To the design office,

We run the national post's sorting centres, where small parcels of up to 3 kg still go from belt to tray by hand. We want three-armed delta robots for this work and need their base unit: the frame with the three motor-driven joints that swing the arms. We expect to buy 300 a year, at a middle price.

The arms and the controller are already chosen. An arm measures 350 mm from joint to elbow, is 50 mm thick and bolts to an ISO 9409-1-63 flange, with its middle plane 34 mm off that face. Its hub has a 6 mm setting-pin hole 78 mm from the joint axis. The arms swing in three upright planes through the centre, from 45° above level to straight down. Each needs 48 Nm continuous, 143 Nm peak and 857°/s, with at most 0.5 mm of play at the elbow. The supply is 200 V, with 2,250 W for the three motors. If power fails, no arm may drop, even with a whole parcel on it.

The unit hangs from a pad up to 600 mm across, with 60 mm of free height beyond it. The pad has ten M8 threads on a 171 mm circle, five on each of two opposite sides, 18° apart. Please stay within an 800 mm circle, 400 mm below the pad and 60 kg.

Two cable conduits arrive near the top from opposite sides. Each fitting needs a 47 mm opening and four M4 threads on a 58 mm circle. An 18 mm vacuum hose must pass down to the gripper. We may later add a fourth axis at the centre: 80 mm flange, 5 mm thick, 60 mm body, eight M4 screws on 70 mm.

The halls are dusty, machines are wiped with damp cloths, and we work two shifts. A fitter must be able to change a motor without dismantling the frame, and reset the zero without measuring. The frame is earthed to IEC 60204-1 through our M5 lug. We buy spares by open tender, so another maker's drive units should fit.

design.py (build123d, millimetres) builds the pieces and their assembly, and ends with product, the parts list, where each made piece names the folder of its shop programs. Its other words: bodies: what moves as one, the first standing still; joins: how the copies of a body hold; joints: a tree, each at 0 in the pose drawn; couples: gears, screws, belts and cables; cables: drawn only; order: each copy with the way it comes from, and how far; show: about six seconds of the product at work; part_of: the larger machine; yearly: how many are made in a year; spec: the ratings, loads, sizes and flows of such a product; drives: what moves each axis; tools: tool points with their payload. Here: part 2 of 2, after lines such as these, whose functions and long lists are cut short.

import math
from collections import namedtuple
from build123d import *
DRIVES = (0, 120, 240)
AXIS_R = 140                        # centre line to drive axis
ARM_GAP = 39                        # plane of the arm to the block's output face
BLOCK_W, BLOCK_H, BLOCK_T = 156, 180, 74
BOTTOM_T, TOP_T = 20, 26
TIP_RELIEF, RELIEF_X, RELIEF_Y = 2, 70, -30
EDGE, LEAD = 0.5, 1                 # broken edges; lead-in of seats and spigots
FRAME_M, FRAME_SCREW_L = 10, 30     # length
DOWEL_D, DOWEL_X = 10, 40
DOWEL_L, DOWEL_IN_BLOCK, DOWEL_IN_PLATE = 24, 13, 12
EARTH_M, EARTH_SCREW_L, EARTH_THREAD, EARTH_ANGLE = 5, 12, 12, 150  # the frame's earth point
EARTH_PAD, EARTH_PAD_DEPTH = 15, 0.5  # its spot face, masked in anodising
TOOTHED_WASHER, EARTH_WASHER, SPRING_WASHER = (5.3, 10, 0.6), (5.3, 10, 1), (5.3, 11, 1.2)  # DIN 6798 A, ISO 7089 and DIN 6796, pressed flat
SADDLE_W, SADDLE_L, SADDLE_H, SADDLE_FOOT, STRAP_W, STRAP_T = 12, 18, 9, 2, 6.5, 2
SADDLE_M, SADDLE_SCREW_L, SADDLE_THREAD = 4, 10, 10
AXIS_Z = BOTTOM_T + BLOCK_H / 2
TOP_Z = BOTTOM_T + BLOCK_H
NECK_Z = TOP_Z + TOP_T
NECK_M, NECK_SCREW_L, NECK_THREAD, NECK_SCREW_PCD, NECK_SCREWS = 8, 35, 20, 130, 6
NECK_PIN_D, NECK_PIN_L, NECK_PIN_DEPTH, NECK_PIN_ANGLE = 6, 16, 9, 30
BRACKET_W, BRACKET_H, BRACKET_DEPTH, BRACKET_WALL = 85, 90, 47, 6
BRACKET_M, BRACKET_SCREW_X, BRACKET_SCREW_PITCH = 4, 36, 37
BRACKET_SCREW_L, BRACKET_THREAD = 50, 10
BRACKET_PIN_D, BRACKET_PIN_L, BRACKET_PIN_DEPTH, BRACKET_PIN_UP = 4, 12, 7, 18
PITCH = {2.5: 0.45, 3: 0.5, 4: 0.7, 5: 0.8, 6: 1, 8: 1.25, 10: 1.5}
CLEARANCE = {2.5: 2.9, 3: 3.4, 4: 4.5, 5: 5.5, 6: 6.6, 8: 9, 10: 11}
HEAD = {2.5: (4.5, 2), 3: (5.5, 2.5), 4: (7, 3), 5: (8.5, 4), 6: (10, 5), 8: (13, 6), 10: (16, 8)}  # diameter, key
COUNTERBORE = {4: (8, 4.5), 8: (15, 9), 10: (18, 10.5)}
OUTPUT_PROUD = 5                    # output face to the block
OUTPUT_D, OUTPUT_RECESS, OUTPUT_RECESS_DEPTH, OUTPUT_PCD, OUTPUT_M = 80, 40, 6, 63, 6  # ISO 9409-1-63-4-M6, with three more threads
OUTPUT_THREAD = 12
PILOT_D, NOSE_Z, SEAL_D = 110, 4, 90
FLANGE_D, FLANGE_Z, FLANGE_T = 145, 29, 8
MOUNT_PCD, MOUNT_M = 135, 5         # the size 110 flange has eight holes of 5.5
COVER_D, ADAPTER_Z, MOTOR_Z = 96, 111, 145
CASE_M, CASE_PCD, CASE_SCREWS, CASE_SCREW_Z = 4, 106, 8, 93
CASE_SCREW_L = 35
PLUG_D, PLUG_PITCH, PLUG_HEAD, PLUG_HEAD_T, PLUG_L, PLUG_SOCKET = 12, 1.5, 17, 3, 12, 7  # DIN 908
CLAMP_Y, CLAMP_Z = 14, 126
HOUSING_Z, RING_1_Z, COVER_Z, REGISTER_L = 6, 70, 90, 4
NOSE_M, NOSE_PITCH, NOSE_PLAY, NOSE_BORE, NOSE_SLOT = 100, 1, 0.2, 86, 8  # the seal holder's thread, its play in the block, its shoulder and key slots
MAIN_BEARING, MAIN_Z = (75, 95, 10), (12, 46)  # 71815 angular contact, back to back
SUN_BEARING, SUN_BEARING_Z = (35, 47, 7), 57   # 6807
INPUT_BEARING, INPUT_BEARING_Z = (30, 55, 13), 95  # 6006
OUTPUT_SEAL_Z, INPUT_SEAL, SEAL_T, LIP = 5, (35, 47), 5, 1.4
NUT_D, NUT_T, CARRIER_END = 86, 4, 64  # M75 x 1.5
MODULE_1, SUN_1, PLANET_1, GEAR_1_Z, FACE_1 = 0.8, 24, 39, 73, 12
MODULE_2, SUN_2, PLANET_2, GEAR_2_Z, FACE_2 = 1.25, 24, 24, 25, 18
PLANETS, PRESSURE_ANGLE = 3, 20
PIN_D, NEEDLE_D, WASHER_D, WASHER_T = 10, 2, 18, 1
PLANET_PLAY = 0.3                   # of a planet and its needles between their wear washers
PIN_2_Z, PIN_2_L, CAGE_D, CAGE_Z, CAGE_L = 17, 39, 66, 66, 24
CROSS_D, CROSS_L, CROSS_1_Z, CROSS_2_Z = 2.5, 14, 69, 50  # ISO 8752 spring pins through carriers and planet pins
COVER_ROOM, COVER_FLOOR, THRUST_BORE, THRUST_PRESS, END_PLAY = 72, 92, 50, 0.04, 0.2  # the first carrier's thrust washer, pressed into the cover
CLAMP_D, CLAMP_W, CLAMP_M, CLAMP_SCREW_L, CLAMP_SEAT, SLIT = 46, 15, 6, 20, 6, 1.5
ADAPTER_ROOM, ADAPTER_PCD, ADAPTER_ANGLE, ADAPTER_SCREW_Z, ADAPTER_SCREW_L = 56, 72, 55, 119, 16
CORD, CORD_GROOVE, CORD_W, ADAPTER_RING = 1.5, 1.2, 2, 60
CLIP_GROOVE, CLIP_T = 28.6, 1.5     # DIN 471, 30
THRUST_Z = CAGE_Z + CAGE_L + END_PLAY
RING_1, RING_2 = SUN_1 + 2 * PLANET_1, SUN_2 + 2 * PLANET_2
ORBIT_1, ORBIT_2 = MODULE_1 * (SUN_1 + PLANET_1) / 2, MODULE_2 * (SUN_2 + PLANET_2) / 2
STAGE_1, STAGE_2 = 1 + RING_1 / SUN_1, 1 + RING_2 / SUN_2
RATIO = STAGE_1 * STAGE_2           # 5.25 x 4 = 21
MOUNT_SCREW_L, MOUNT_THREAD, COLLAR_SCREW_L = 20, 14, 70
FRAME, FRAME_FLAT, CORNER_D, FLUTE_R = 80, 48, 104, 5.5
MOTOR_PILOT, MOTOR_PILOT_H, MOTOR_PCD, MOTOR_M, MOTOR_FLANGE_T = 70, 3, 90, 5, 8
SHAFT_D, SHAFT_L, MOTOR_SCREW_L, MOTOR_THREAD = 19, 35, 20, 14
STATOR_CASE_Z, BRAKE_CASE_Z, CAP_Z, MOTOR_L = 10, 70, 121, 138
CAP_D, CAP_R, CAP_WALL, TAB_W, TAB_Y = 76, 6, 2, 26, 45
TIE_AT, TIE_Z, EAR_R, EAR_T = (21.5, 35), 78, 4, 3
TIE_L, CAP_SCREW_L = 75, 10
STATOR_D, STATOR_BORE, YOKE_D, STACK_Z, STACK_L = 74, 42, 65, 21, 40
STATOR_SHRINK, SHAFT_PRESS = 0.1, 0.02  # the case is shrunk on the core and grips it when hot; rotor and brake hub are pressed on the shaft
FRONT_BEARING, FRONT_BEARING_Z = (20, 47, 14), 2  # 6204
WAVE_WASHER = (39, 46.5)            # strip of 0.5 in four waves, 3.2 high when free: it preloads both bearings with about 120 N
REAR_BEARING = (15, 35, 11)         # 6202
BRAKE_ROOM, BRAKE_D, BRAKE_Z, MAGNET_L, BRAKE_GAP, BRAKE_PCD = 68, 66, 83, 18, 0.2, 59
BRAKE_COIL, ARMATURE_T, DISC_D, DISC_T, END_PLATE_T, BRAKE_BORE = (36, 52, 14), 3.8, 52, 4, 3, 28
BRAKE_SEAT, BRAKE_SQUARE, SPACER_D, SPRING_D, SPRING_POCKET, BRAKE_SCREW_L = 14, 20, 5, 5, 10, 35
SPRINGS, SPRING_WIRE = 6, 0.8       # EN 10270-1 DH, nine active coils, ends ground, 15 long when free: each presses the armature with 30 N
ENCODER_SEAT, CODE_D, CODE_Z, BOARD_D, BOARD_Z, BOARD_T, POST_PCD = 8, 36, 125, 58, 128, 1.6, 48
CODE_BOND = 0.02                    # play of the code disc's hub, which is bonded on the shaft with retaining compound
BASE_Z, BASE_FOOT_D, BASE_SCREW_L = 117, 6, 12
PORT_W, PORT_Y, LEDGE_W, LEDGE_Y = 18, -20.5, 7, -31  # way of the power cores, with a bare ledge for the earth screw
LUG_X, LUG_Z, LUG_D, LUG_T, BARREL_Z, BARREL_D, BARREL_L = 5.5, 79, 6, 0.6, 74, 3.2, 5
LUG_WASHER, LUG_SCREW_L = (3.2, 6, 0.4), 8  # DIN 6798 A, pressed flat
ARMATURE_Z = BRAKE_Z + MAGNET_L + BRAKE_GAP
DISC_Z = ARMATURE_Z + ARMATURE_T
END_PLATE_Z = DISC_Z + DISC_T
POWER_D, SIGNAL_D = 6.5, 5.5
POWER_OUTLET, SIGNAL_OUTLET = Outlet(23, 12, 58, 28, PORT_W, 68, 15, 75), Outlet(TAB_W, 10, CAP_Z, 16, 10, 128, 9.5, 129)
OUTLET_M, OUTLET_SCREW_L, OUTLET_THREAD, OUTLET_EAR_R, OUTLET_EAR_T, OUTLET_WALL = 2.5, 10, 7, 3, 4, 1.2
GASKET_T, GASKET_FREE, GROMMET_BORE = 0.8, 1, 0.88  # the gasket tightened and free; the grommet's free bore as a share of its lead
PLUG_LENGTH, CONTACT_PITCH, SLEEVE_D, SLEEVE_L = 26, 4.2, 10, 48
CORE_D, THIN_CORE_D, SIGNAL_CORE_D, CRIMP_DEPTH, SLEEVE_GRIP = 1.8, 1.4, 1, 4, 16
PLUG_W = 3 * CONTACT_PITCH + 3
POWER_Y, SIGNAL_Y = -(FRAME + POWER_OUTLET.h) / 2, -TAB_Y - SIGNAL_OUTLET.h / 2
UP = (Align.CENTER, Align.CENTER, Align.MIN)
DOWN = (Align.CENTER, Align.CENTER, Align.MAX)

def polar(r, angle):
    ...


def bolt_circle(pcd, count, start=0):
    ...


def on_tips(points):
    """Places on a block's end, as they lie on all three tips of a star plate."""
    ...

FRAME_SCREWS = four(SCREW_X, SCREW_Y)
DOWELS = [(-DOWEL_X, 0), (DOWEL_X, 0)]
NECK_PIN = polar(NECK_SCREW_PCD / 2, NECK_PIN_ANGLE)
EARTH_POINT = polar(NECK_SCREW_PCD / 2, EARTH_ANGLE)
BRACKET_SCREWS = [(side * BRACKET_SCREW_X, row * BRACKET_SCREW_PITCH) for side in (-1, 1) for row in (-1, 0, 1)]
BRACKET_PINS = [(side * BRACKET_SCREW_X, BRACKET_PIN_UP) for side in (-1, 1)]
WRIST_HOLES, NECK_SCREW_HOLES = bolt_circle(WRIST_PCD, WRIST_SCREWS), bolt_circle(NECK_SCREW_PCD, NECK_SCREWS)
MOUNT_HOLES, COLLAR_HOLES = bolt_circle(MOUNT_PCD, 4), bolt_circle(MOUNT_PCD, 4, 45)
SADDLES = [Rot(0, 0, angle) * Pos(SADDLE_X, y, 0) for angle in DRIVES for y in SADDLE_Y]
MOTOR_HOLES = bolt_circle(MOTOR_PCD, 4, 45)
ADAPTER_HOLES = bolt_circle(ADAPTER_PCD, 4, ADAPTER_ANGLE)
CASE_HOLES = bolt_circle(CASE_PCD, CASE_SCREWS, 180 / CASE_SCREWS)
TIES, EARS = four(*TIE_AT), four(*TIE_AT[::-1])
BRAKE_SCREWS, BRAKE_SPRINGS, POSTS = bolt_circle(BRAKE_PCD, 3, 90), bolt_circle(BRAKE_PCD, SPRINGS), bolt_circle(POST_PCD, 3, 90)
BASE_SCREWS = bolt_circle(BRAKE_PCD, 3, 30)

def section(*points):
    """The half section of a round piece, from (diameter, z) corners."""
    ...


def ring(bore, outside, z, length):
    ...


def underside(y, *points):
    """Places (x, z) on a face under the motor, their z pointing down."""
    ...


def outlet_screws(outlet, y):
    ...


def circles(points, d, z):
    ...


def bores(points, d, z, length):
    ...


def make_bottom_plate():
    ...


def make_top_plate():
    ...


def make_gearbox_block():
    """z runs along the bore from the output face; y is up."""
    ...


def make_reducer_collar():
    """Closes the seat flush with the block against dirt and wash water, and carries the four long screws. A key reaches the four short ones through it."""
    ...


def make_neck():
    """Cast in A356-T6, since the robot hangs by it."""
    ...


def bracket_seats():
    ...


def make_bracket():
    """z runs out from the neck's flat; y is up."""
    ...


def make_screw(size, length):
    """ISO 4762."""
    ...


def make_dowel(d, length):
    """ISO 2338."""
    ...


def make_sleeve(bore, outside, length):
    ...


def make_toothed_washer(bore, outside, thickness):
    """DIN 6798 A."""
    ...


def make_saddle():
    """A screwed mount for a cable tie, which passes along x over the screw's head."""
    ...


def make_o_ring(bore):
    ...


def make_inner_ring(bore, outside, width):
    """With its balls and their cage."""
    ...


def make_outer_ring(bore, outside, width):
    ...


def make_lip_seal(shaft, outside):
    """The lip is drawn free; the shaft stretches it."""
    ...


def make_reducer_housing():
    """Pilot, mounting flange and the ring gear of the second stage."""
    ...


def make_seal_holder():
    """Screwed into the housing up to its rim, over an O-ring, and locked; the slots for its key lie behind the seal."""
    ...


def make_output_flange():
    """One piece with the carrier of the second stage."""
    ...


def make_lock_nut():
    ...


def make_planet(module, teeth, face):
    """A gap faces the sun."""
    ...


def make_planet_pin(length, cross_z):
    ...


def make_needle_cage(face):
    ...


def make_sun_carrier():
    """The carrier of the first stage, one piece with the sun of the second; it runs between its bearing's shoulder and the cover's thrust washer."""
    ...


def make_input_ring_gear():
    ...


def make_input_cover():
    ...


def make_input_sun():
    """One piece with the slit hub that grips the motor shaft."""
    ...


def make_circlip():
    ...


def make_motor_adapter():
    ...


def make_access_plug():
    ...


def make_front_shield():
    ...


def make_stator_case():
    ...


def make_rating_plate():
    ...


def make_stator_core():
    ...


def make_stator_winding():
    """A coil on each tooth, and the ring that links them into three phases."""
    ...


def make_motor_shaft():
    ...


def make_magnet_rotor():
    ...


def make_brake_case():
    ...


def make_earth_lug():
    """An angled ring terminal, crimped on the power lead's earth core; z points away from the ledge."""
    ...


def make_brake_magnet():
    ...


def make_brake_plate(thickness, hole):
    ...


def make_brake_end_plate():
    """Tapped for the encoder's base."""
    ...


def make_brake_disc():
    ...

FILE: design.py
def make_brake_hub():
    with BuildPart() as hub:
        with BuildSketch():
            RectangleRounded(BRAKE_SQUARE, BRAKE_SQUARE, 3)
            Circle((BRAKE_SEAT - SHAFT_PRESS) / 2, mode=Mode.SUBTRACT)
        extrude(amount=2 * DISC_T)
    return hub.part


def make_encoder_base():
    """Centred in the brake case, and screwed down on three feet to the brake's end plate."""
    floor = END_PLATE_Z + END_PLATE_T
    with BuildPart() as base:
        revolve(ring(ENCODER_SEAT + 2, BRAKE_ROOM - 0.02, BASE_Z, CAP_Z - BASE_Z))
        extrude(circles(BASE_SCREWS, BASE_FOOT_D, floor), BASE_Z - floor)
        bores(BASE_SCREWS, CLEARANCE[3], floor, CAP_Z - floor)
        extrude(circles(POSTS, 6, CAP_Z), BOARD_Z - CAP_Z)
        bores(POSTS, 2.5, CAP_Z, BOARD_Z)
    return base.part


def make_code_disc():
    with BuildPart() as disc:
        revolve(ring(ENCODER_SEAT + CODE_BOND, 2 * ENCODER_SEAT, CAP_Z + 1, CODE_Z - CAP_Z - 1))
        revolve(ring(ENCODER_SEAT + CODE_BOND, CODE_D, CODE_Z, 1))
    return disc.part


def make_encoder_board():
    """With its read head toward the disc, and its processor, line driver, regulator and lead socket behind."""
    top = BOARD_Z + BOARD_T
    with BuildPart() as board:
        extrude(circles([(0, 0)], BOARD_D, BOARD_Z), BOARD_T)
        bores(POSTS, CLEARANCE[2.5], BOARD_Z, BOARD_T)
        with Locations((0, CODE_D / 2 - 4, BOARD_Z)):
            Box(8, 6, 1.2, align=DOWN)
        for x, y, w, h, t in ((0, 2, 10, 10, 1.4), (-14, 6, 4, 5, 1.6), (14, 6, 3.5, 6.5, 1.6), (0, -BOARD_D / 2 + 8, 12, 5, 4.5)):
            with Locations((x, y, top)):
                Box(w, h, t, align=UP)
    return board.part


def make_encoder_cap():
    with BuildPart() as cap:
        extrude(circles([(0, 0)], CAP_D, CAP_Z), MOTOR_L - CAP_Z)
        fillet(cap.faces().sort_by(Axis.Z)[-1].edges(), CAP_R)
        with BuildSketch(Plane.XY.offset(CAP_Z)):
            with Locations((0, -TAB_Y)):
                RectangleRounded(TAB_W, TAB_Y / 2, 1, align=(Align.CENTER, Align.MIN))
        extrude(amount=MOTOR_L - CAP_Z - EDGE)
        extrude(circles(EARS, 2 * EAR_R, CAP_Z), EAR_T)
        room = section((0, CAP_Z), (CAP_D - 2 * CAP_WALL, CAP_Z), (CAP_D - 2 * CAP_WALL, MOTOR_L - CAP_WALL), (0, MOTOR_L - CAP_WALL))
        revolve(room.fillet_2d(CAP_R - CAP_WALL, [room.vertices().sort_by_distance((CAP_D, 0, MOTOR_L))[0]]), mode=Mode.SUBTRACT)
        with Locations((0, -TAB_Y, SIGNAL_OUTLET.sheath_end)):  # way of the wires
            Box(SIGNAL_OUTLET.chamber, 2 * (TAB_Y - BOARD_D / 2), 7, align=UP, mode=Mode.SUBTRACT)
        with Locations(*outlet_screws(SIGNAL_OUTLET, -TAB_Y)):
            Cylinder(OUTLET_M / 2, OUTLET_THREAD, align=DOWN, mode=Mode.SUBTRACT)
        bores(EARS, CLEARANCE[3], CAP_Z, EAR_T)
    return cap.part


def make_lead_outlet(outlet, lead):
    """A shell, screwed under the motor until its two ears meet the face at y = 0. Its front wall takes the pull on the grommet."""
    top = (Align.CENTER, Align.MAX, Align.MIN)
    with BuildPart() as shell:
        with Locations((0, -GASKET_T, outlet.z)):
            Box(outlet.w, outlet.h - GASKET_T, outlet.length, align=top)
        fillet(shell.edges().filter_by(Axis.Z).group_by(Axis.Y)[0], 2)
        with BuildSketch(Plane.XZ.offset(GASKET_T)):
            with Locations((0, outlet.screw_z)):
                SlotCenterToCenter(2 * outlet.screw_x, 2 * OUTLET_EAR_R)
        extrude(amount=OUTLET_EAR_T - GASKET_T)
        with Locations(*outlet_screws(outlet, -OUTLET_EAR_T)):
            Cylinder(OUTLET_EAR_R, OUTLET_EAR_T, align=DOWN)
            Cylinder(HEAD[OUTLET_M][0] / 2 + 0.25, outlet.h, align=UP, mode=Mode.SUBTRACT)
            Hole(CLEARANCE[OUTLET_M] / 2, outlet.h)
        with Locations((0, 0, outlet.z + OUTLET_WALL)):
            Box(outlet.chamber, outlet.h - OUTLET_WALL, outlet.length - 2 * OUTLET_WALL, align=top, mode=Mode.SUBTRACT)
        bores([(0, -outlet.h / 2)], lead + 0.2, outlet.z, OUTLET_WALL)
    return shell.part


def make_grommet(outlet, lead):
    """One moulding: the block that squeezes the lead's sheath, and the gasket round the outlet's chamber. Both are drawn free."""
    top, front = (Align.CENTER, Align.MAX, Align.MIN), outlet.z + OUTLET_WALL
    with BuildPart() as grommet:
        with Locations((0, 0, outlet.z)):
            Box(outlet.w, GASKET_FREE, outlet.length, align=top)
        with Locations((0, 0, front)):
            Box(outlet.chamber, GASKET_FREE, outlet.length - 2 * OUTLET_WALL, align=top, mode=Mode.SUBTRACT)
            Box(outlet.chamber, outlet.h - OUTLET_WALL, outlet.sheath_end - front, align=top)
        with Locations(*outlet_screws(outlet, 0)):
            Hole(OUTLET_EAR_R + 0.1, GASKET_FREE)
        bores([(0, -outlet.h / 2)], GROMMET_BORE * lead, outlet.z, outlet.length)
    return grommet.part


def contacts(rows):
    return [((k - 1) * CONTACT_PITCH, (row - (rows - 1) / 2) * CONTACT_PITCH) for row in range(rows) for k in range(3)]


def make_plug(rows):
    """A nylon plug of rows x 3 contacts with keyed shrouds and a latch. The wires enter at z = 0."""
    height, body = PLUG_W - (3 - rows) * CONTACT_PITCH, 0.65 * PLUG_LENGTH
    with BuildPart() as plug:
        with BuildSketch():
            RectangleRounded(PLUG_W, height, 1)
        extrude(amount=body)
        with BuildSketch(Plane.XY.offset(body)):
            with Locations(*contacts(rows)[1:]):
                Rectangle(CONTACT_PITCH - 0.5, CONTACT_PITCH - 0.5)
            with Locations(contacts(rows)[0]):
                Circle(CONTACT_PITCH / 2 - 0.25)
        extrude(amount=PLUG_LENGTH - body)
        bores(contacts(rows), 2, body, PLUG_LENGTH)
        with BuildSketch(Plane.YZ):
            Polygon(*[(height / 2 + y, z) for y, z in ((0, 9), (2, 9), (2, 2), (3.5, 2), (3.5, 22), (1, 20), (2, 19), (2, 12), (0, 12))], align=None)
        extrude(amount=2.5, both=True)
        bores(contacts(rows), CORE_D + 1, 0, CRIMP_DEPTH)
    return plug.part


def make_lead_sleeve():
    """Covers the encoder lead's cores between its sheath and the plug, which begins at z = 0."""
    with BuildPart() as sleeve:
        revolve(section((SIGNAL_D, -SLEEVE_L), (SIGNAL_D + 2, -SLEEVE_L), (SLEEVE_D, 8 - SLEEVE_L), (SLEEVE_D, -10), (PLUG_W - 1, -2), (PLUG_W - 3, -2),
                        (SLEEVE_D - 2, -10), (SIGNAL_D, -SLEEVE_GRIP)))
    return sleeve.part


# ======== Where things stand
DRIVE = [Rot(0, 0, angle) * Pos(AXIS_R, OUTPUT_PROUD - ARM_GAP, AXIS_Z) * Rot(90, 0, 0) for angle in DRIVES]
MOTOR = [place * Pos(0, 0, MOTOR_Z) for place in DRIVE]
NECK = Pos(0, 0, NECK_Z)
BRACKET = [NECK * seat for seat in bracket_seats()]
FLIP = Rot(180, 0, 0)
CENTRE = [(0, 0)]
EARTH_SEAT = Pos(*EARTH_POINT, TOP_Z + EARTH_PAD_DEPTH) * FLIP
SADDLE = [Pos(0, 0, TOP_Z) * place * FLIP for place in SADDLES]
LEDGE = [motor * place for motor in MOTOR for place in underside(LEDGE_Y, (LUG_X, LUG_Z))]
POWER_FACE, SIGNAL_FACE = ([motor * Pos(0, y, 0) for motor in MOTOR] for y in (-FRAME / 2, -TAB_Y))
OUTLET_SCREWS = outlet_screws(POWER_OUTLET, -FRAME / 2 - OUTLET_EAR_T) + outlet_screws(SIGNAL_OUTLET, -TAB_Y - OUTLET_EAR_T)


def each(frames, *heights, at=CENTRE):
    return [frame * Pos(x, y, z) for frame in frames for z in heights or (0,) for x, y in at]


def orbit(radius, *heights):
    return [frame * Rot(0, 0, k * 360 / PLANETS) * Pos(radius, 0, z) for frame in DRIVE for k in range(PLANETS) for z in heights]


# The leads, about 250 long for power and 310 for the encoder, in the reducer's coordinates: looped over it, tucked under it, or hanging to the floor.
# They lie loose only until the arms go on. Then both are looped over their reducer and tied to the saddle at the block's heel, 100 from the nearest arm's plane;
# the cabinet's harness comes down through the neck and is tied to the second saddle
LYING = PLUG_W / 2 - AXIS_Z
POWER_LOOP = [(-18, -48, 174), (-46, -34, 146), (-55, 0, 120), (-43, 35, 105), (-12, 53, 105), (28, 58, 105)]
POWER_TUCK = [(14, -52, 178), (46, -62, 173), (74, -72, 178), (98, -76, 160), (96, -76, 132), (70, -74, 119), (42, -70, 118), (16, -67, 116)]
SIGNAL_LOOP = [(-16, -51, 238), (-42, -42, 208), (-56, -14, 174), (-63, 16, 135), (-58, 38, 106), (-38, 58, 91), (-20, 66, 88), (-4, 67, 88)]
SIGNAL_HANG = [(-8, -54, 248), (-40, -67, 240), (-88, -77, 229), (-141, -83, 220), (-183, -91, 213), (-212, -99, 201), (-228, LYING, 192), (-238, LYING, 185)]
SIGNAL_DROP = [(-10, -54, 245), (-40, -70, 234), (-80, -92, 230), (-118, LYING, 222), (-144, LYING, 196), (-140, LYING, 162), (-114, LYING, 143), (-94, LYING, 136)]
POWER_WAYS = [POWER_LOOP, POWER_TUCK, [(-x, y, z) for x, y, z in POWER_TUCK]]
SIGNAL_WAYS = [SIGNAL_LOOP, SIGNAL_HANG, SIGNAL_DROP]
FAN_OUT = 22                        # bare cores between the power lead's sheath and its plug


def lead_end(way, beyond):
    """In line with the lead's last stretch, a plug's latch up."""
    heading = (Vector(way[-1]) - Vector(way[-2])).normalized()
    return Plane(Vector(way[-1]) + heading * beyond, x_dir=Vector(0, 1, 0).cross(heading), z_dir=heading).location


POWER_PLUG = [place * lead_end(way, FAN_OUT) for place, way in zip(DRIVE, POWER_WAYS)]
SIGNAL_PLUG = [place * lead_end(way, SLEEVE_L) for place, way in zip(DRIVE, SIGNAL_WAYS)]

if __name__ == "__main__":
    def copies(piece, places):
        return [place * piece for place in places]

    WORLD = [Location()]
    frame_seat = COUNTERBORE[FRAME_M][1]
    assembly = Compound(children=[
        make_bottom_plate(),  # Bottom plate-1
        Pos(0, 0, TOP_Z) * make_top_plate(),  # Top plate-1
        *copies(make_gearbox_block(), each(DRIVE, OUTPUT_PROUD)),  # Gearbox block
        *copies(make_reducer_collar(), each(DRIVE, FLANGE_Z + FLANGE_T)),  # Reducer collar
        NECK * make_neck(),  # Neck-1
        *copies(make_bracket(), BRACKET),  # Bracket
        *copies(make_screw(FRAME_M, FRAME_SCREW_L), [p * FLIP for p in each(WORLD, frame_seat, at=on_tips(FRAME_SCREWS))] + each(WORLD, NECK_Z - TIP_RELIEF - frame_seat, at=on_tips(FRAME_SCREWS))),  # Frame screw
        *copies(make_dowel(DOWEL_D, DOWEL_L), each(WORLD, BOTTOM_T + DOWEL_IN_BLOCK - DOWEL_L, TOP_Z - DOWEL_IN_BLOCK, at=on_tips(DOWELS))),  # Frame dowel
        *copies(make_screw(NECK_M, NECK_SCREW_L), [p * FLIP for p in each(WORLD, TOP_Z + COUNTERBORE[NECK_M][1], at=NECK_SCREW_HOLES)]),  # Neck screw
        Pos(*NECK_PIN, NECK_Z - NECK_PIN_DEPTH) * make_dowel(NECK_PIN_D, NECK_PIN_L),  # Neck dowel-1
        EARTH_SEAT * make_toothed_washer(*TOOTHED_WASHER),  # Earth toothed washer-1
        EARTH_SEAT * Pos(0, 0, TOOTHED_WASHER[2]) * make_sleeve(*EARTH_WASHER),  # Earth washer-1
        EARTH_SEAT * Pos(0, 0, TOOTHED_WASHER[2] + EARTH_WASHER[2]) * make_sleeve(*SPRING_WASHER),  # Earth spring washer-1
        EARTH_SEAT * Pos(0, 0, TOOTHED_WASHER[2] + EARTH_WASHER[2] + SPRING_WASHER[2]) * make_screw(EARTH_M, EARTH_SCREW_L),  # Earth screw-1
        *copies(make_saddle(), SADDLE),  # Cable saddle
        *copies(make_screw(SADDLE_M, SADDLE_SCREW_L), each(SADDLE, SADDLE_FOOT)),  # Saddle screw
        *copies(make_screw(BRACKET_M, BRACKET_SCREW_L), each(BRACKET, BRACKET_DEPTH - COUNTERBORE[BRACKET_M][1], at=BRACKET_SCREWS)),  # Bracket screw
        *copies(make_dowel(BRACKET_PIN_D, BRACKET_PIN_L), each(BRACKET, -BRACKET_PIN_DEPTH, at=BRACKET_PINS)),  # Bracket dowel
        *copies(make_screw(MOUNT_M, MOUNT_SCREW_L), each(DRIVE, FLANGE_Z + FLANGE_T, at=MOUNT_HOLES)),  # Reducer screw
        *copies(make_screw(MOUNT_M, COLLAR_SCREW_L), each(DRIVE, OUTPUT_PROUD + BLOCK_T, at=COLLAR_HOLES)),  # Collar screw
        *copies(make_screw(MOTOR_M, MOTOR_SCREW_L), each(MOTOR, MOTOR_FLANGE_T, at=MOTOR_HOLES)),  # Motor screw

        *copies(make_reducer_housing(), DRIVE),  # Reducer housing
        *copies(make_seal_holder(), DRIVE),  # Seal holder
        *copies(make_o_ring(NOSE_M), each(DRIVE, HOUSING_Z + CORD_W / 2)),  # Nose O-ring
        *copies(make_lip_seal(OUTPUT_D, SEAL_D), each(DRIVE, OUTPUT_SEAL_Z)),  # Output seal
        *copies(make_output_flange(), DRIVE),  # Output flange
        *copies(make_inner_ring(*MAIN_BEARING), each(DRIVE, *MAIN_Z)),  # Output bearing inner ring
        *copies(make_outer_ring(*MAIN_BEARING), each(DRIVE, *MAIN_Z)),  # Output bearing outer ring
        *copies(make_lock_nut(), each(DRIVE, CARRIER_END - 2 * NUT_T)),  # Preload nut
        *copies(make_lock_nut(), each(DRIVE, CARRIER_END - NUT_T)),  # Lock nut
        *copies(make_planet(MODULE_2, PLANET_2, FACE_2), orbit(ORBIT_2, GEAR_2_Z + PLANET_PLAY / 2)),  # Output planet
        *copies(make_planet_pin(PIN_2_L, CROSS_2_Z - PIN_2_Z), orbit(ORBIT_2, PIN_2_Z)),  # Output planet pin
        *copies(make_sleeve(CROSS_D - 1, CROSS_D, CROSS_L), [p * Rot(0, 90, 0) for p in orbit(ORBIT_2 - CROSS_L / 2, CROSS_2_Z)]),  # Output cross pin
        *copies(make_needle_cage(FACE_2), orbit(ORBIT_2, GEAR_2_Z + PLANET_PLAY / 2)),  # Output needle cage
        *copies(make_sleeve(PIN_D, WASHER_D, WASHER_T), orbit(ORBIT_2, GEAR_2_Z - WASHER_T, GEAR_2_Z + FACE_2)),  # Output wear washer
        *copies(make_sun_carrier(), DRIVE),  # Sun carrier
        *copies(make_inner_ring(*SUN_BEARING), each(DRIVE, SUN_BEARING_Z)),  # Sun bearing inner ring
        *copies(make_outer_ring(*SUN_BEARING), each(DRIVE, SUN_BEARING_Z)),  # Sun bearing outer ring
        *copies(make_planet(MODULE_1, PLANET_1, FACE_1), orbit(ORBIT_1, GEAR_1_Z + PLANET_PLAY / 2)),  # Input planet
        *copies(make_planet_pin(CAGE_L, CROSS_1_Z - CAGE_Z), orbit(ORBIT_1, CAGE_Z)),  # Input planet pin
        *copies(make_sleeve(CROSS_D - 1, CROSS_D, CROSS_L), [p * Rot(0, 90, 0) for p in orbit(ORBIT_1 - CROSS_L / 2, CROSS_1_Z)]),  # Input cross pin
        *copies(make_needle_cage(FACE_1), orbit(ORBIT_1, GEAR_1_Z + PLANET_PLAY / 2)),  # Input needle cage
        *copies(make_sleeve(PIN_D, WASHER_D, WASHER_T), orbit(ORBIT_1, GEAR_1_Z - WASHER_T, GEAR_1_Z + FACE_1)),  # Input wear washer
        *copies(make_input_ring_gear(), DRIVE),  # Input ring gear
        *copies(make_input_cover(), DRIVE),  # Input cover
        *copies(make_sleeve(THRUST_BORE, COVER_ROOM + THRUST_PRESS, COVER_FLOOR - THRUST_Z), each(DRIVE, THRUST_Z)),  # Carrier thrust washer
        *copies(make_o_ring(MAIN_BEARING[1] - 2 * CORD_GROOVE), each(DRIVE, RING_1_Z - REGISTER_L / 2, COVER_Z - REGISTER_L / 2)),  # Case O-ring
        *copies(make_screw(CASE_M, CASE_SCREW_L), each(DRIVE, CASE_SCREW_Z, at=CASE_HOLES)),  # Case screw
        *copies(make_input_sun(), DRIVE),  # Input sun
        *copies(make_inner_ring(*INPUT_BEARING), each(DRIVE, INPUT_BEARING_Z)),  # Input bearing inner ring
        *copies(make_outer_ring(*INPUT_BEARING), each(DRIVE, INPUT_BEARING_Z)),  # Input bearing outer ring
        *copies(make_circlip(), each(DRIVE, INPUT_BEARING_Z - CLIP_T)),  # Input circlip
        *copies(make_lip_seal(*INPUT_SEAL), [p * FLIP for p in each(DRIVE, ADAPTER_Z + SEAL_T)]),  # Input seal
        *copies(make_motor_adapter(), DRIVE),  # Motor adapter
        *copies(make_o_ring(ADAPTER_RING), each(DRIVE, ADAPTER_Z - CORD_GROOVE + CORD / 2)),  # Adapter O-ring
        *copies(make_screw(CASE_M, ADAPTER_SCREW_L), each(DRIVE, ADAPTER_SCREW_Z, at=ADAPTER_HOLES)),  # Adapter screw
        *copies(make_screw(CLAMP_M, CLAMP_SCREW_L), [p * Rot(0, 90, 0) for p in each(DRIVE, CLAMP_Z, at=[(CLAMP_SEAT, CLAMP_Y)])]),  # Clamp screw
        *copies(make_access_plug(), [p * Rot(0, 90, 0) for p in each(DRIVE, CLAMP_Z, at=[(FRAME / 2 - PLUG_HEAD_T, CLAMP_Y)])]),  # Access plug

        *copies(make_front_shield(), MOTOR),  # Motor front shield
        *copies(make_stator_case(), MOTOR),  # Motor stator case
        *copies(make_rating_plate(), each(MOTOR, (STATOR_CASE_Z + BRAKE_CASE_Z) / 2, at=[(0, FRAME / 2)])),  # Rating plate
        *copies(make_stator_core(), MOTOR),  # Motor stator core
        *copies(make_stator_winding(), MOTOR),  # Motor winding
        *copies(make_motor_shaft(), MOTOR),  # Motor shaft
        *copies(make_magnet_rotor(), MOTOR),  # Motor rotor
        *copies(make_sleeve(*WAVE_WASHER, FRONT_BEARING_Z), MOTOR),  # Motor wave washer
        *copies(make_inner_ring(*FRONT_BEARING), each(MOTOR, FRONT_BEARING_Z)),  # Front bearing inner ring
        *copies(make_outer_ring(*FRONT_BEARING), each(MOTOR, FRONT_BEARING_Z)),  # Front bearing outer ring
        *copies(make_inner_ring(*REAR_BEARING), each(MOTOR, BRAKE_CASE_Z)),  # Rear bearing inner ring
        *copies(make_outer_ring(*REAR_BEARING), each(MOTOR, BRAKE_CASE_Z)),  # Rear bearing outer ring
        *copies(make_brake_case(), MOTOR),  # Brake case
        *copies(make_screw(3, TIE_L), each(MOTOR, TIE_Z, at=TIES)),  # Tie screw
        *copies(make_brake_magnet(), MOTOR),  # Brake magnet
        *copies(make_sleeve(*BRAKE_COIL[:2], BRAKE_COIL[2] - 1), each(MOTOR, BRAKE_Z + MAGNET_L - BRAKE_COIL[2])),  # Brake coil
        *copies(make_sleeve(SPRING_D - 2 * SPRING_WIRE, SPRING_D, SPRING_POCKET + BRAKE_GAP), each(MOTOR, BRAKE_Z + MAGNET_L - SPRING_POCKET, at=BRAKE_SPRINGS)),  # Brake spring
        *copies(make_brake_plate(ARMATURE_T, SPACER_D + 0.1), each(MOTOR, ARMATURE_Z)),  # Brake armature
        *copies(make_brake_disc(), each(MOTOR, DISC_Z)),  # Brake disc
        *copies(make_brake_hub(), each(MOTOR, DISC_Z - DISC_T / 2)),  # Brake hub
        *copies(make_brake_end_plate(), each(MOTOR, END_PLATE_Z)),  # Brake end plate
        *copies(make_sleeve(3.2, SPACER_D, END_PLATE_Z - BRAKE_Z - MAGNET_L), each(MOTOR, BRAKE_Z + MAGNET_L, at=BRAKE_SCREWS)),  # Brake spacer
        *copies(make_screw(3, BRAKE_SCREW_L), each(MOTOR, END_PLATE_Z + END_PLATE_T, at=BRAKE_SCREWS)),  # Brake screw
        *copies(make_encoder_base(), MOTOR),  # Encoder base
        *copies(make_screw(3, BASE_SCREW_L), each(MOTOR, CAP_Z, at=BASE_SCREWS)),  # Encoder base screw
        *copies(make_code_disc(), MOTOR),  # Encoder disc
        *copies(make_encoder_board(), MOTOR),  # Encoder board
        *copies(make_screw(2.5, 6), each(MOTOR, BOARD_Z + BOARD_T, at=POSTS)),  # Board screw
        *copies(make_encoder_cap(), MOTOR),  # Encoder cap
        *copies(make_screw(3, CAP_SCREW_L), each(MOTOR, CAP_Z + EAR_T, at=EARS)),  # Cap screw
        *copies(make_toothed_washer(*LUG_WASHER), LEDGE),  # Motor earth washer
        *copies(make_earth_lug(), each(LEDGE, LUG_WASHER[2])),  # Motor earth lug
        *copies(make_screw(3, LUG_SCREW_L), each(LEDGE, LUG_WASHER[2] + LUG_T)),  # Motor earth screw
        *copies(make_grommet(POWER_OUTLET, POWER_D), POWER_FACE),  # Power grommet
        *copies(make_lead_outlet(POWER_OUTLET, POWER_D), POWER_FACE),  # Power outlet
        *copies(make_grommet(SIGNAL_OUTLET, SIGNAL_D), SIGNAL_FACE),  # Encoder grommet
        *copies(make_lead_outlet(SIGNAL_OUTLET, SIGNAL_D), SIGNAL_FACE),  # Encoder outlet
        *copies(make_screw(OUTLET_M, OUTLET_SCREW_L), [motor * p for motor in MOTOR for p in OUTLET_SCREWS]),  # Outlet screw
        *copies(make_plug(2), POWER_PLUG),  # Power plug
        *copies(make_lead_sleeve(), SIGNAL_PLUG),  # Lead sleeve
        *copies(make_plug(3), SIGNAL_PLUG),  # Encoder plug
    ])

# ======== The product
REDUCER = "planetary reducer, size 110, flange output, two stages, 21:1, backlash under 3 arcmin, with adapter for an 80 mm motor"
SERVO = "AC servo motor, 80 mm frame, 750 W 200 V 3000 rpm, with 24 V holding brake of 2.5 Nm and 17 bit absolute encoder"
MOTOR_RATED, MOTOR_PEAK, MOTOR_RPM, EFFICIENCY = 2.4, 7.1, 3000, 0.96
ARM_RANGE, UPPER_ARM, PAYLOAD = [-45, 90], 350, 3
# Raised fully, an arm 50 thick passes the neck's hanging face 339 from the centre line, and its elbow stands 39 above that face.
HANGER_D, HEADROOM = 600, 60        # the largest pad that the neck may hang from, and how far all structure beyond it stays above the hanging face

STEEL, ALLOY, CASE_STEEL, BALL_STEEL = "steel C45", "alloy steel 42CrMo4", "case-hardening steel 16MnCr5", "bearing steel 100Cr6"
WROUGHT, DIE_CAST, NITRILE, LAMINATION = "aluminium 6061-T6", "aluminium A380", "rubber NBR", "electrical steel M270-35A"
STAINLESS_SPRING = "stainless spring steel 301"
BLACK, SILVER = "#141416 anodised aluminium", "#d9d7d2 paint"
# piece: copies in one unit, what carries it, material, finish, grams
REDUCER_PARTS = {
    "Reducer housing": (1, "frame", ALLOY, "steel", 1996),
    "Seal holder": (1, "frame", STEEL, "steel", 123),
    "Nose O-ring": (1, "frame", NITRILE, "black rubber", 0.7),
    "Output seal": (1, "frame", NITRILE, "black rubber", 8),
    "Output flange": (1, "output", ALLOY, "steel", 1490),
    "Output bearing inner ring": (2, "output", BALL_STEEL, "steel", 80),
    "Output bearing outer ring": (2, "frame", BALL_STEEL, "steel", 65),
    "Preload nut": (1, "output", STEEL, "blackened steel", 42),
    "Lock nut": (1, "output", STEEL, "blackened steel", 42),
    "Output planet": (3, "output planet", CASE_STEEL, "steel", 75),
    "Output planet pin": (3, "output", BALL_STEEL, "steel", 24),
    "Output cross pin": (3, "output", "spring steel", "blackened steel", 0.3),
    "Output needle cage": (3, "output", BALL_STEEL, "steel", 8),
    "Output wear washer": (6, "output", "phosphor bronze", "bronze", 1.5),
    "Sun carrier": (1, "carrier", CASE_STEEL, "steel", 578),
    "Sun bearing inner ring": (1, "carrier", BALL_STEEL, "steel", 15),
    "Sun bearing outer ring": (1, "output", BALL_STEEL, "steel", 13),
    "Input planet": (3, "input planet", CASE_STEEL, "steel", 56),
    "Input planet pin": (3, "carrier", BALL_STEEL, "steel", 15),
    "Input cross pin": (3, "carrier", "spring steel", "blackened steel", 0.3),
    "Input needle cage": (3, "carrier", BALL_STEEL, "steel", 5),
    "Input wear washer": (6, "carrier", "phosphor bronze", "bronze", 1.5),
    "Input ring gear": (1, "frame", ALLOY, "steel", 792),
    "Input cover": (1, "frame", WROUGHT, "aluminium", 349),
    "Carrier thrust washer": (1, "frame", "phosphor bronze", "bronze", 33),
    "Case O-ring": (2, "frame", NITRILE, "black rubber", 0.6),
    "Case screw": (8, "frame", "bolt steel 23MnB4", "zinc steel", 4.5),
    "Input sun": (1, "rotor", CASE_STEEL, "steel", 320),
    "Input bearing inner ring": (1, "rotor", BALL_STEEL, "steel", 58),
    "Input bearing outer ring": (1, "frame", BALL_STEEL, "steel", 58),
    "Input circlip": (1, "rotor", "spring steel", "blackened steel", 4),
    "Input seal": (1, "frame", NITRILE, "black rubber", 4),
    "Motor adapter": (1, "frame", WROUGHT, "aluminium", 335),
    "Adapter O-ring": (1, "frame", NITRILE, "black rubber", 0.4),
    "Adapter screw": (4, "frame", "bolt steel 23MnB4", "blackened steel", 2.6),
}

SERVO_PARTS = {
    "Motor front shield": (1, "frame", DIE_CAST, SILVER, 167),
    "Motor stator case": (1, "frame", "aluminium 6063-T6", "black paint", 219),
    "Rating plate": (1, "frame", "aluminium 1050-H14", "aluminium", 0.4),
    "Motor stator core": (1, "frame", LAMINATION, "steel", 580),
    "Motor winding": (1, "frame", "copper", "copper", 230),
    "Motor shaft": (1, "rotor", STEEL, "steel", 363),
    "Motor rotor": (1, "rotor", LAMINATION, "blackened steel", 250),
    "Motor wave washer": (1, "frame", "spring steel", "blackened steel", 2),
    "Front bearing inner ring": (1, "rotor", BALL_STEEL, "steel", 50),
    "Front bearing outer ring": (1, "frame", BALL_STEEL, "steel", 56),
    "Rear bearing inner ring": (1, "rotor", BALL_STEEL, "steel", 21),
    "Rear bearing outer ring": (1, "frame", BALL_STEEL, "steel", 24),
    "Brake case": (1, "frame", DIE_CAST, SILVER, 349),
    "Tie screw": (4, "frame", "bolt steel 23MnB4", "zinc steel", 4.6),
    "Brake magnet": (1, "frame", "mild steel S235", "zinc steel", 305),
    "Brake coil": (1, "frame", "copper", "copper", 85),
    "Brake spring": (SPRINGS, "frame", "spring steel", "steel", 0.6),
    "Brake armature": (1, "frame", "mild steel S235", "zinc steel", 82),
    "Brake disc": (1, "rotor", "phenolic laminate", "brown plastic", 12),
    "Brake hub": (1, "rotor", STEEL, "steel", 15),
    "Brake end plate": (1, "frame", "mild steel S235", "zinc steel", 65),
    "Brake spacer": (3, "frame", STEEL, "steel", 0.7),
    "Brake screw": (3, "frame", "bolt steel 23MnB4", "blackened steel", 2.4),
    "Encoder base": (1, "frame", DIE_CAST, "aluminium", 40),
    "Encoder base screw": (3, "frame", "bolt steel 23MnB4", "zinc steel", 1),
    "Encoder disc": (1, "rotor", "glass", "chrome", 4),
    "Encoder board": (1, "frame", "FR4", "green plastic", 10),
    "Board screw": (3, "frame", "bolt steel 23MnB4", "zinc steel", 0.5),
    "Encoder cap": (1, "frame", DIE_CAST, SILVER, 49),
    "Cap screw": (4, "frame", "bolt steel 23MnB4", "zinc steel", 1),
    "Motor earth washer": (1, "frame", "spring steel", "zinc steel", 0.05),
    "Motor earth lug": (1, "frame", "copper", "copper", 0.4),
    "Motor earth screw": (1, "frame", "bolt steel 23MnB4", "zinc steel", 0.8),
    "Power grommet": (1, "frame", NITRILE, "black rubber", 2),
    "Power outlet": (1, "frame", "PBT-GF30 V0", "black plastic", 4),
    "Encoder grommet": (1, "frame", NITRILE, "black rubber", 0.7),
    "Encoder outlet": (1, "frame", "PBT-GF30 V0", "black plastic", 4),
    "Outlet screw": (4, "frame", "bolt steel 23MnB4", "blackened steel", 0.6),
}
UNITS = (1, 2, 3)


def named(piece, unit=1, count=1):
    return [f"{piece}-{(unit - 1) * count + k + 1}" for k in range(count)]


def all_of(piece, count):
    return named(piece, 1, count)


def parts(table, unit, carried_by=None):
    return [name for piece, row in table.items() if carried_by in (None, row[1]) for name in named(piece, unit, row[0])]


def spot(place, *point):
    return [round(v, 3) for v in (place * Pos(*point)).position]


def toward(place, *way):
    return [round(v, 6) for v in (place * Pos(*way)).position - place.position]


def female(size, points, z0, z1):
    return [{"male": False, "d": size, "pitch": PITCH[size], "from": [x, y, z0], "to": [x, y, z1]} for x, y in points]


def lead(d, finish, place, *points):
    """A cable through points in the coordinates of place; each is (point) or (point, direction)."""
    spots = [Vector(p[0] if len(p) == 2 else p) for p in points]
    ways = [Vector(p[1]) if len(p) == 2 else (spots[min(k + 1, len(spots) - 1)] - spots[max(k - 1, 0)]) for k, p in enumerate(points)]
    return {"d": d, "finish": finish, "through": [["frame", spot(place, *s), toward(place, *w.normalized())] for s, w in zip(spots, ways)]}


pieces = {
    "Bottom plate": {"folder": "bottom_plate", "material": WROUGHT, "finish": BLACK},
    "Top plate": {"folder": "top_plate", "material": WROUGHT, "finish": BLACK},
    "Gearbox block": {"folder": "gearbox_block", "material": WROUGHT, "finish": BLACK},
    "Reducer collar": {"folder": "reducer_collar", "material": WROUGHT, "finish": BLACK},
    "Neck": {"folder": "neck", "material": "aluminium A356", "finish": "#8f9da3 paint"},  # A356-T6, heat-treated by the foundry
    "Bracket": {"folder": "bracket", "material": WROUGHT, "finish": "#d99a1c anodised aluminium"},
    "Frame screw": {"bought": f"ISO4762 M{FRAME_M}x{FRAME_SCREW_L}", "finish": "stainless steel"},
    "Frame dowel": {"bought": f"ISO2338 {DOWEL_D}x{DOWEL_L}"},
    "Neck screw": {"bought": f"ISO4762 M{NECK_M}x{NECK_SCREW_L}", "finish": "stainless steel"},
    "Neck dowel": {"bought": f"ISO2338 {NECK_PIN_D}x{NECK_PIN_L}"},
    "Earth toothed washer": {"bought": f"toothed lock washer DIN 6798 A for M{EARTH_M}", "material": STAINLESS_SPRING, "finish": "stainless steel", "grams": 0.2},
    "Earth spring washer": {"bought": f"conical spring washer DIN 6796 for M{EARTH_M}", "material": STAINLESS_SPRING, "finish": "stainless steel", "grams": 0.7},
    "Earth washer": {"bought": f"ISO7089 M{EARTH_M}", "finish": "stainless steel"},
    "Earth screw": {"bought": f"ISO4762 M{EARTH_M}x{EARTH_SCREW_L}", "finish": "stainless steel"},
    "Cable saddle": {"bought": f"cable tie mount, screwed, M{SADDLE_M}, for ties to 6 mm", "material": "PA6", "finish": "black plastic", "grams": 1.5},
    "Saddle screw": {"bought": f"ISO4762 M{SADDLE_M}x{SADDLE_SCREW_L}", "finish": "stainless steel"},
    "Bracket screw": {"bought": f"ISO4762 M{BRACKET_M}x{BRACKET_SCREW_L}", "finish": "stainless steel"},
    "Bracket dowel": {"bought": f"ISO2338 {BRACKET_PIN_D}x{BRACKET_PIN_L}"},
    "Reducer screw": {"bought": f"ISO4762 M{MOUNT_M}x{MOUNT_SCREW_L}", "finish": "stainless steel"},
    "Collar screw": {"bought": f"ISO4762 M{MOUNT_M}x{COLLAR_SCREW_L}", "finish": "stainless steel"},
    "Motor screw": {"bought": f"ISO4762 M{MOTOR_M}x{MOTOR_SCREW_L}", "finish": "stainless steel"},
    # The clamp screw and the access plug are sold in the reducer, the plugs and the sleeve on the motor's leads; listed apart
    "Clamp screw": {"bought": f"ISO4762 M{CLAMP_M}x{CLAMP_SCREW_L}", "finish": "blackened steel"},
    "Access plug": {"bought": f"screw plug DIN 908 M{PLUG_D}x{PLUG_PITCH}, hexagon socket", "material": STEEL, "finish": "zinc steel", "grams": 9,
                    "threads": [{"male": True, "d": PLUG_D, "pitch": PLUG_PITCH, "from": [0, 0, 0], "to": [0, 0, -PLUG_L]}]},
    "Power plug": {"bought": "keyed plug, 6 contacts, 4.2 mm pitch, 600 V 13 A", "material": "PA6", "finish": "white plastic", "grams": 6},
    "Encoder plug": {"bought": "keyed plug, 9 contacts, 4.2 mm pitch", "material": "PA6", "finish": "white plastic", "grams": 8},
    "Lead sleeve": {"bought": "cable sleeve for a 5.5 mm lead", "material": "PVC", "finish": "white plastic", "grams": 2},
    **{piece: {"bought": unit, "material": material, "finish": finish, "grams": grams}
       for unit, table in ((REDUCER, REDUCER_PARTS), (SERVO, SERVO_PARTS)) for piece, (_, _, material, finish, grams) in table.items()},
}
pieces["Output flange"]["threads"] = female(OUTPUT_M, bolt_circle(OUTPUT_PCD, 8, 90)[1:], 0, OUTPUT_THREAD)
for piece, male in (("Seal holder", True), ("Reducer housing", False)):
    pieces[piece]["threads"] = [{"male": male, "d": NOSE_M, "pitch": NOSE_PITCH, "from": [0, 0, HOUSING_Z + CORD_W], "to": [0, 0, MAIN_Z[0] - male * END_PLAY]}]
pieces["Input sun"]["threads"] = [{"male": False, "d": CLAMP_M, "pitch": PITCH[CLAMP_M], "from": [-SLIT / 2, CLAMP_Y, CLAMP_Z], "to": [-CLAMP_W - 3, CLAMP_Y, CLAMP_Z]}]
pieces["Motor adapter"]["threads"] = female(MOTOR_M, MOTOR_HOLES, MOTOR_Z, MOTOR_Z - MOTOR_THREAD) + [
    {"male": False, "d": PLUG_D, "pitch": PLUG_PITCH, "from": [FRAME / 2 - PLUG_HEAD_T, CLAMP_Y, CLAMP_Z], "to": [FRAME / 2 - PLUG_HEAD_T - PLUG_L - 2 * PLUG_PITCH, CLAMP_Y, CLAMP_Z]}]

bodies, joints, couples, joins, drives, cables, drive_steps = {"frame": []}, [], [], [], [], [], []
for n, place, motor in zip(UNITS, DRIVE, MOTOR):
    axis, down, out = f"axis {n}", toward(place, 0, 0, -1), toward(place, 0, 0, 1)

    def geared(body, on, at, ratio, between):
        joints.append({"name": body, "type": "hinge", "on": on, "moves": body, "at": at, "axis": down})
        couples.append({"follows": body, "drive": axis, "ratio": ratio, "between": between, "unit": True})

    bodies[f"output {n}"] = parts(REDUCER_PARTS, n, "output")
    bodies[f"carrier {n}"] = parts(REDUCER_PARTS, n, "carrier")
    bodies[f"rotor {n}"] = parts(REDUCER_PARTS, n, "rotor") + parts(SERVO_PARTS, n, "rotor") + named("Clamp screw", n)
    joints.append({"name": axis, "type": "hinge", "on": "frame", "moves": f"output {n}", "at": spot(place, 0, 0, GEAR_2_Z), "axis": down, "range": ARM_RANGE})
    geared(f"carrier {n}", f"output {n}", spot(place, 0, 0, SUN_BEARING_Z), STAGE_2 - 1, [f"Sun carrier-{n}", named("Output planet", n, PLANETS)[0]])
    geared(f"rotor {n}", "frame", spot(place, 0, 0, MOTOR_Z), RATIO, [f"Input sun-{n}", named("Input planet", n, PLANETS)[0]])
    for k, (slow, fast) in enumerate(zip(named("Output planet", n, PLANETS), named("Input planet", n, PLANETS))):
        angle = k * 360 / PLANETS
        bodies[slow.lower()], bodies[fast.lower()] = [slow], [fast]
        geared(slow.lower(), f"output {n}", spot(place, *polar(ORBIT_2, angle), GEAR_2_Z + FACE_2 / 2), -RING_2 / PLANET_2, [slow, f"Reducer housing-{n}"])
        geared(fast.lower(), f"carrier {n}", spot(place, *polar(ORBIT_1, angle), GEAR_1_Z + FACE_1 / 2), -STAGE_2 * RING_1 / PLANET_1, [fast, f"Input ring gear-{n}"])
    joins.append([f"Input sun-{n}", f"Motor shaft-{n}", "clamp"])
    drives.append({"joint": axis, "by": [f"Motor stator core-{n}", f"Motor rotor-{n}"], "rated": round(MOTOR_RATED * RATIO * EFFICIENCY), "peak": round(MOTOR_PEAK * RATIO * EFFICIENCY),
                   "speed": round(MOTOR_RPM * 6 / RATIO), "brake": True})
    drive_steps += [
        {"put": parts(REDUCER_PARTS, n), "from": out, "travel": BLOCK_T + 20},
        {"put": named("Reducer screw", n, 4), "from": out, "travel": 130},
        {"put": named("Reducer collar", n), "from": out, "travel": 120},
        {"put": named("Collar screw", n, 4), "from": out, "travel": 90},
        {"put": parts(SERVO_PARTS, n), "from": out, "travel": SHAFT_L + 10},
        {"put": named("Motor screw", n, 4), "from": out, "travel": MOTOR_L + 20},
        {"put": named("Clamp screw", n), "from": toward(place, 1, 0, 0), "travel": 70},
        {"put": named("Access plug", n), "from": toward(place, 1, 0, 0), "travel": 20},
        {"put": named("Power plug", n) + named("Lead sleeve", n) + named("Encoder plug", n), "from": out, "travel": 30},
    ]

# Supply, from the floor cabinet, which is left out. For each of the three motors:
#   200 V three-phase from its own servo drive, 4 A rated and 12 A peak: cores U, V, W and earth of the power lead, 1 mm2, contacts 1 to 4 of the power plug;
#   24 V DC, 0.4 A, from the drive's brake output: the two yellow cores of the power lead, contacts 5 and 6;
#   5 V DC, 0.15 A, and the serial pair to the drive's encoder input, with the 3.6 V backup cell: the encoder lead and its plug.
# The cabinet's two-channel stop button makes a category 1 stop: the drives brake at peak torque, in about 21 degrees from full speed with full load; then it cuts their
# torque and the 24 V, and the brakes close and hold. On a fault or power cut the drives short the windings as well. The controller slows each arm toward the ends
# of its range, so that it can always stop inside it. There is no fan, switch or other sensor.
# Zero: a gauge pin through the arm's hub into the block's 6 H7 hole holds the arm level, with the flange's dowel hole upward, while the encoder's count is stored.
# The cabinet holds the breaker and the fuses of the 24 V and 5 V rails, and each drive guards its motor against overload.
# Each motor is earthed by its lead's green core, whose lug is screwed to the brake case under the power outlet. The frame is earthed by the ring lug that the
# cabinet's harness brings to the earth screw, between the toothed and the plain washer.
BACK, FORWARD, INWARD = (0, 0, 1), (0, 0, -1), (0, 1, 0)
PHASES, EARTH, BRAKE_CORES = ("red plastic", "white plastic", "black plastic"), "green plastic", ("yellow plastic", "yellow plastic")
SHEATH_END, SIGNAL_END = POWER_OUTLET.sheath_end, SIGNAL_OUTLET.sheath_end
LANES = (-7.5, -5.5, -3.5, LUG_X, -1.5, 0.5)  # x of each power core in the brake case
WINDING_END, WINDING_Y, COIL_Y = STACK_Z + STACK_L + 5, -28, -24  # where the cores are soldered
SIGNAL_CORES = ("red plastic", "black plastic", "blue plastic", "white plastic", "orange plastic", "brown plastic")
for place, motor, power_way, signal_way, plug, signal_plug in zip(DRIVE, MOTOR, POWER_WAYS, SIGNAL_WAYS, POWER_PLUG, SIGNAL_PLUG):
    cables.append(lead(POWER_D, "black rubber", place, ((0, POWER_Y, MOTOR_Z + SHEATH_END), FORWARD), ((0, POWER_Y, MOTOR_Z + POWER_OUTLET.z - 2), FORWARD), *power_way))
    cables.append(lead(SIGNAL_D, "black rubber", place, ((0, SIGNAL_Y, MOTOR_Z + SIGNAL_END), FORWARD), ((0, SIGNAL_Y, MOTOR_Z + SIGNAL_OUTLET.z - 2), FORWARD), *signal_way,
                       tuple(lead_end(signal_way, SLEEVE_L - SLEEVE_GRIP).position)))
    for colour, lane, (x, y) in zip((*PHASES, EARTH, *BRAKE_CORES), LANES, contacts(2)):
        d, bend = THIN_CORE_D if colour in BRAKE_CORES else CORE_D, BARREL_Z - SHEATH_END if colour == EARTH else (WINDING_Y - POWER_Y) / 2
        inside = [((lane * 0.25, POWER_Y, SHEATH_END), BACK), ((lane, POWER_Y + bend, SHEATH_END + bend), INWARD)]
        if colour in PHASES:
            inside += [((lane, WINDING_Y, SHEATH_END), FORWARD), ((lane, WINDING_Y, WINDING_END), FORWARD)]
        elif colour in BRAKE_CORES:
            inside += [((lane, COIL_Y, BRAKE_Z + MAGNET_L - BRAKE_COIL[2]), BACK)]
        else:
            inside += [((lane, LEDGE_Y - LUG_WASHER[2] - LUG_T, BARREL_Z), INWARD)]
        cables.append(lead(d, colour, motor, *inside))
        cables.append(lead(d, colour, plug, ((x * 0.4, y * 0.4, -FAN_OUT), BACK), ((x, y, 0), BACK), ((x, y, CRIMP_DEPTH), BACK)))
    for k, (colour, (x, y)) in enumerate(zip(SIGNAL_CORES, contacts(3))):
        lane, bend = 1.4 * k - 3.5, BOARD_Z + BOARD_T + 2.5 - SIGNAL_END
        cables.append(lead(SIGNAL_CORE_D, colour, motor, ((lane * 0.5, SIGNAL_Y, SIGNAL_END), BACK), ((lane, SIGNAL_Y + bend, SIGNAL_END + bend), INWARD),
                           ((lane, 5.5 - BOARD_D / 2, SIGNAL_END + bend), INWARD)))
        cables.append(lead(SIGNAL_CORE_D, colour, signal_plug, ((x * 0.3, y * 0.3, -SLEEVE_GRIP), BACK), ((x * 0.45, y * 0.45, -SLEEVE_GRIP / 2), BACK), ((x, y, 1), BACK),
                           ((x, y, CRIMP_DEPTH), BACK)))

joins += [[dowel, f"Gearbox block-{k // len(DOWELS) % len(UNITS) + 1}", "press"] for k, dowel in enumerate(all_of("Frame dowel", 12))]
joins += [["Neck dowel-1", "Top plate-1", "press"]] + [[dowel, "Neck-1", "press"] for dowel in all_of("Bracket dowel", 4)]
RISE, SINK = [0, 0, 1], [0, 0, -1]

product = {
    "name": "Delta robot base drive unit",
    "part_of": f"delta pick-and-place robot, hung from a pad at most {HANGER_D} mm across, with {HEADROOM} mm of headroom beyond it",
    "yearly": 300,
    "pieces": pieces,
    "bodies": bodies,
    "joins": joins,
    "joints": joints,
    "couples": couples,
    "drives": drives,
    "tools": [{"on": f"Output flange-{n}", "at": spot(place, UPPER_ARM, 0, OUTPUT_PROUD - ARM_GAP), "payload_kg": PAYLOAD} for n, place in zip(UNITS, DRIVE)],
    "cables": cables,
    # All screws but the earth screw and the bought units' own get medium thread locker: M4 2.5 (1 on the saddles), M5 5, M8 20 and M10 40 Nm; no join names it
    "order": [
        {"put": ["Top plate-1"]},
        {"put": all_of("Cable saddle", len(SADDLE)), "from": SINK, "travel": 20},
        {"put": all_of("Saddle screw", len(SADDLE)), "from": SINK, "travel": 30},
        *[step for n in UNITS for step in (
            {"group": f"block {n}", "steps": [{"put": named("Gearbox block", n)}, {"put": named("Frame dowel", n, 2), "from": SINK, "travel": 30},
                                              {"put": named("Frame dowel", n + len(UNITS), 2), "from": RISE, "travel": 30}]},
            {"put": [f"@block {n}"], "from": SINK, "travel": 30})],
        {"put": named("Frame screw", 2, 12), "from": RISE, "travel": 50},
        {"put": ["Neck dowel-1"], "from": RISE, "travel": 20},
        {"put": ["Neck-1"], "from": RISE, "travel": 30},
        {"put": all_of("Neck screw", NECK_SCREWS), "from": SINK, "travel": BLOCK_H + 60},
        *[{"put": named(washer), "from": SINK, "travel": 20} for washer in ("Earth toothed washer", "Earth washer", "Earth spring washer")],
        {"put": ["Earth screw-1"], "from": SINK, "travel": 30},
        {"put": ["Bottom plate-1"], "from": SINK, "travel": 30},
        {"put": named("Frame screw", 1, 12), "from": SINK, "travel": 50},
        *[step for n, seat in enumerate(BRACKET, 1) for step in (
            {"put": named("Bracket dowel", n, 2), "from": toward(seat, *BACK), "travel": 20},
            {"put": named("Bracket", n), "from": toward(seat, *BACK), "travel": 30},
            {"put": named("Bracket screw", n, 6), "from": toward(seat, *BACK), "travel": 60})],
        *drive_steps,
    ],
    "show": [{"move": {f"axis {n}": angle for n, angle in zip(UNITS, angles)}, "seconds": seconds} for angles, seconds in (
        ((-30, 40, 40), 0.9), ((-10, 55, 55), 0.5), ((-30, 40, 40), 0.5), ((60, -20, 25), 1), ((75, 0, 45), 0.5), ((50, 30, -30), 0.9), ((85, 85, 85), 0.9), ((0, 0, 0), 0.9))],
    "spec": {
        "grams": 50000,
        "volts": 200, "watts": 2250,
        "loads": [load for n, drive in zip(UNITS, drives) for load in (  # peak torque, and the force with which it bears on an upper arm's elbow
            {"joint": drive["joint"], "newton_metres": drive["peak"]}, {"on": f"Output flange-{n}", "newtons": round(1000 * drive["peak"] / UPPER_ARM), "way": SINK})],
    },
}
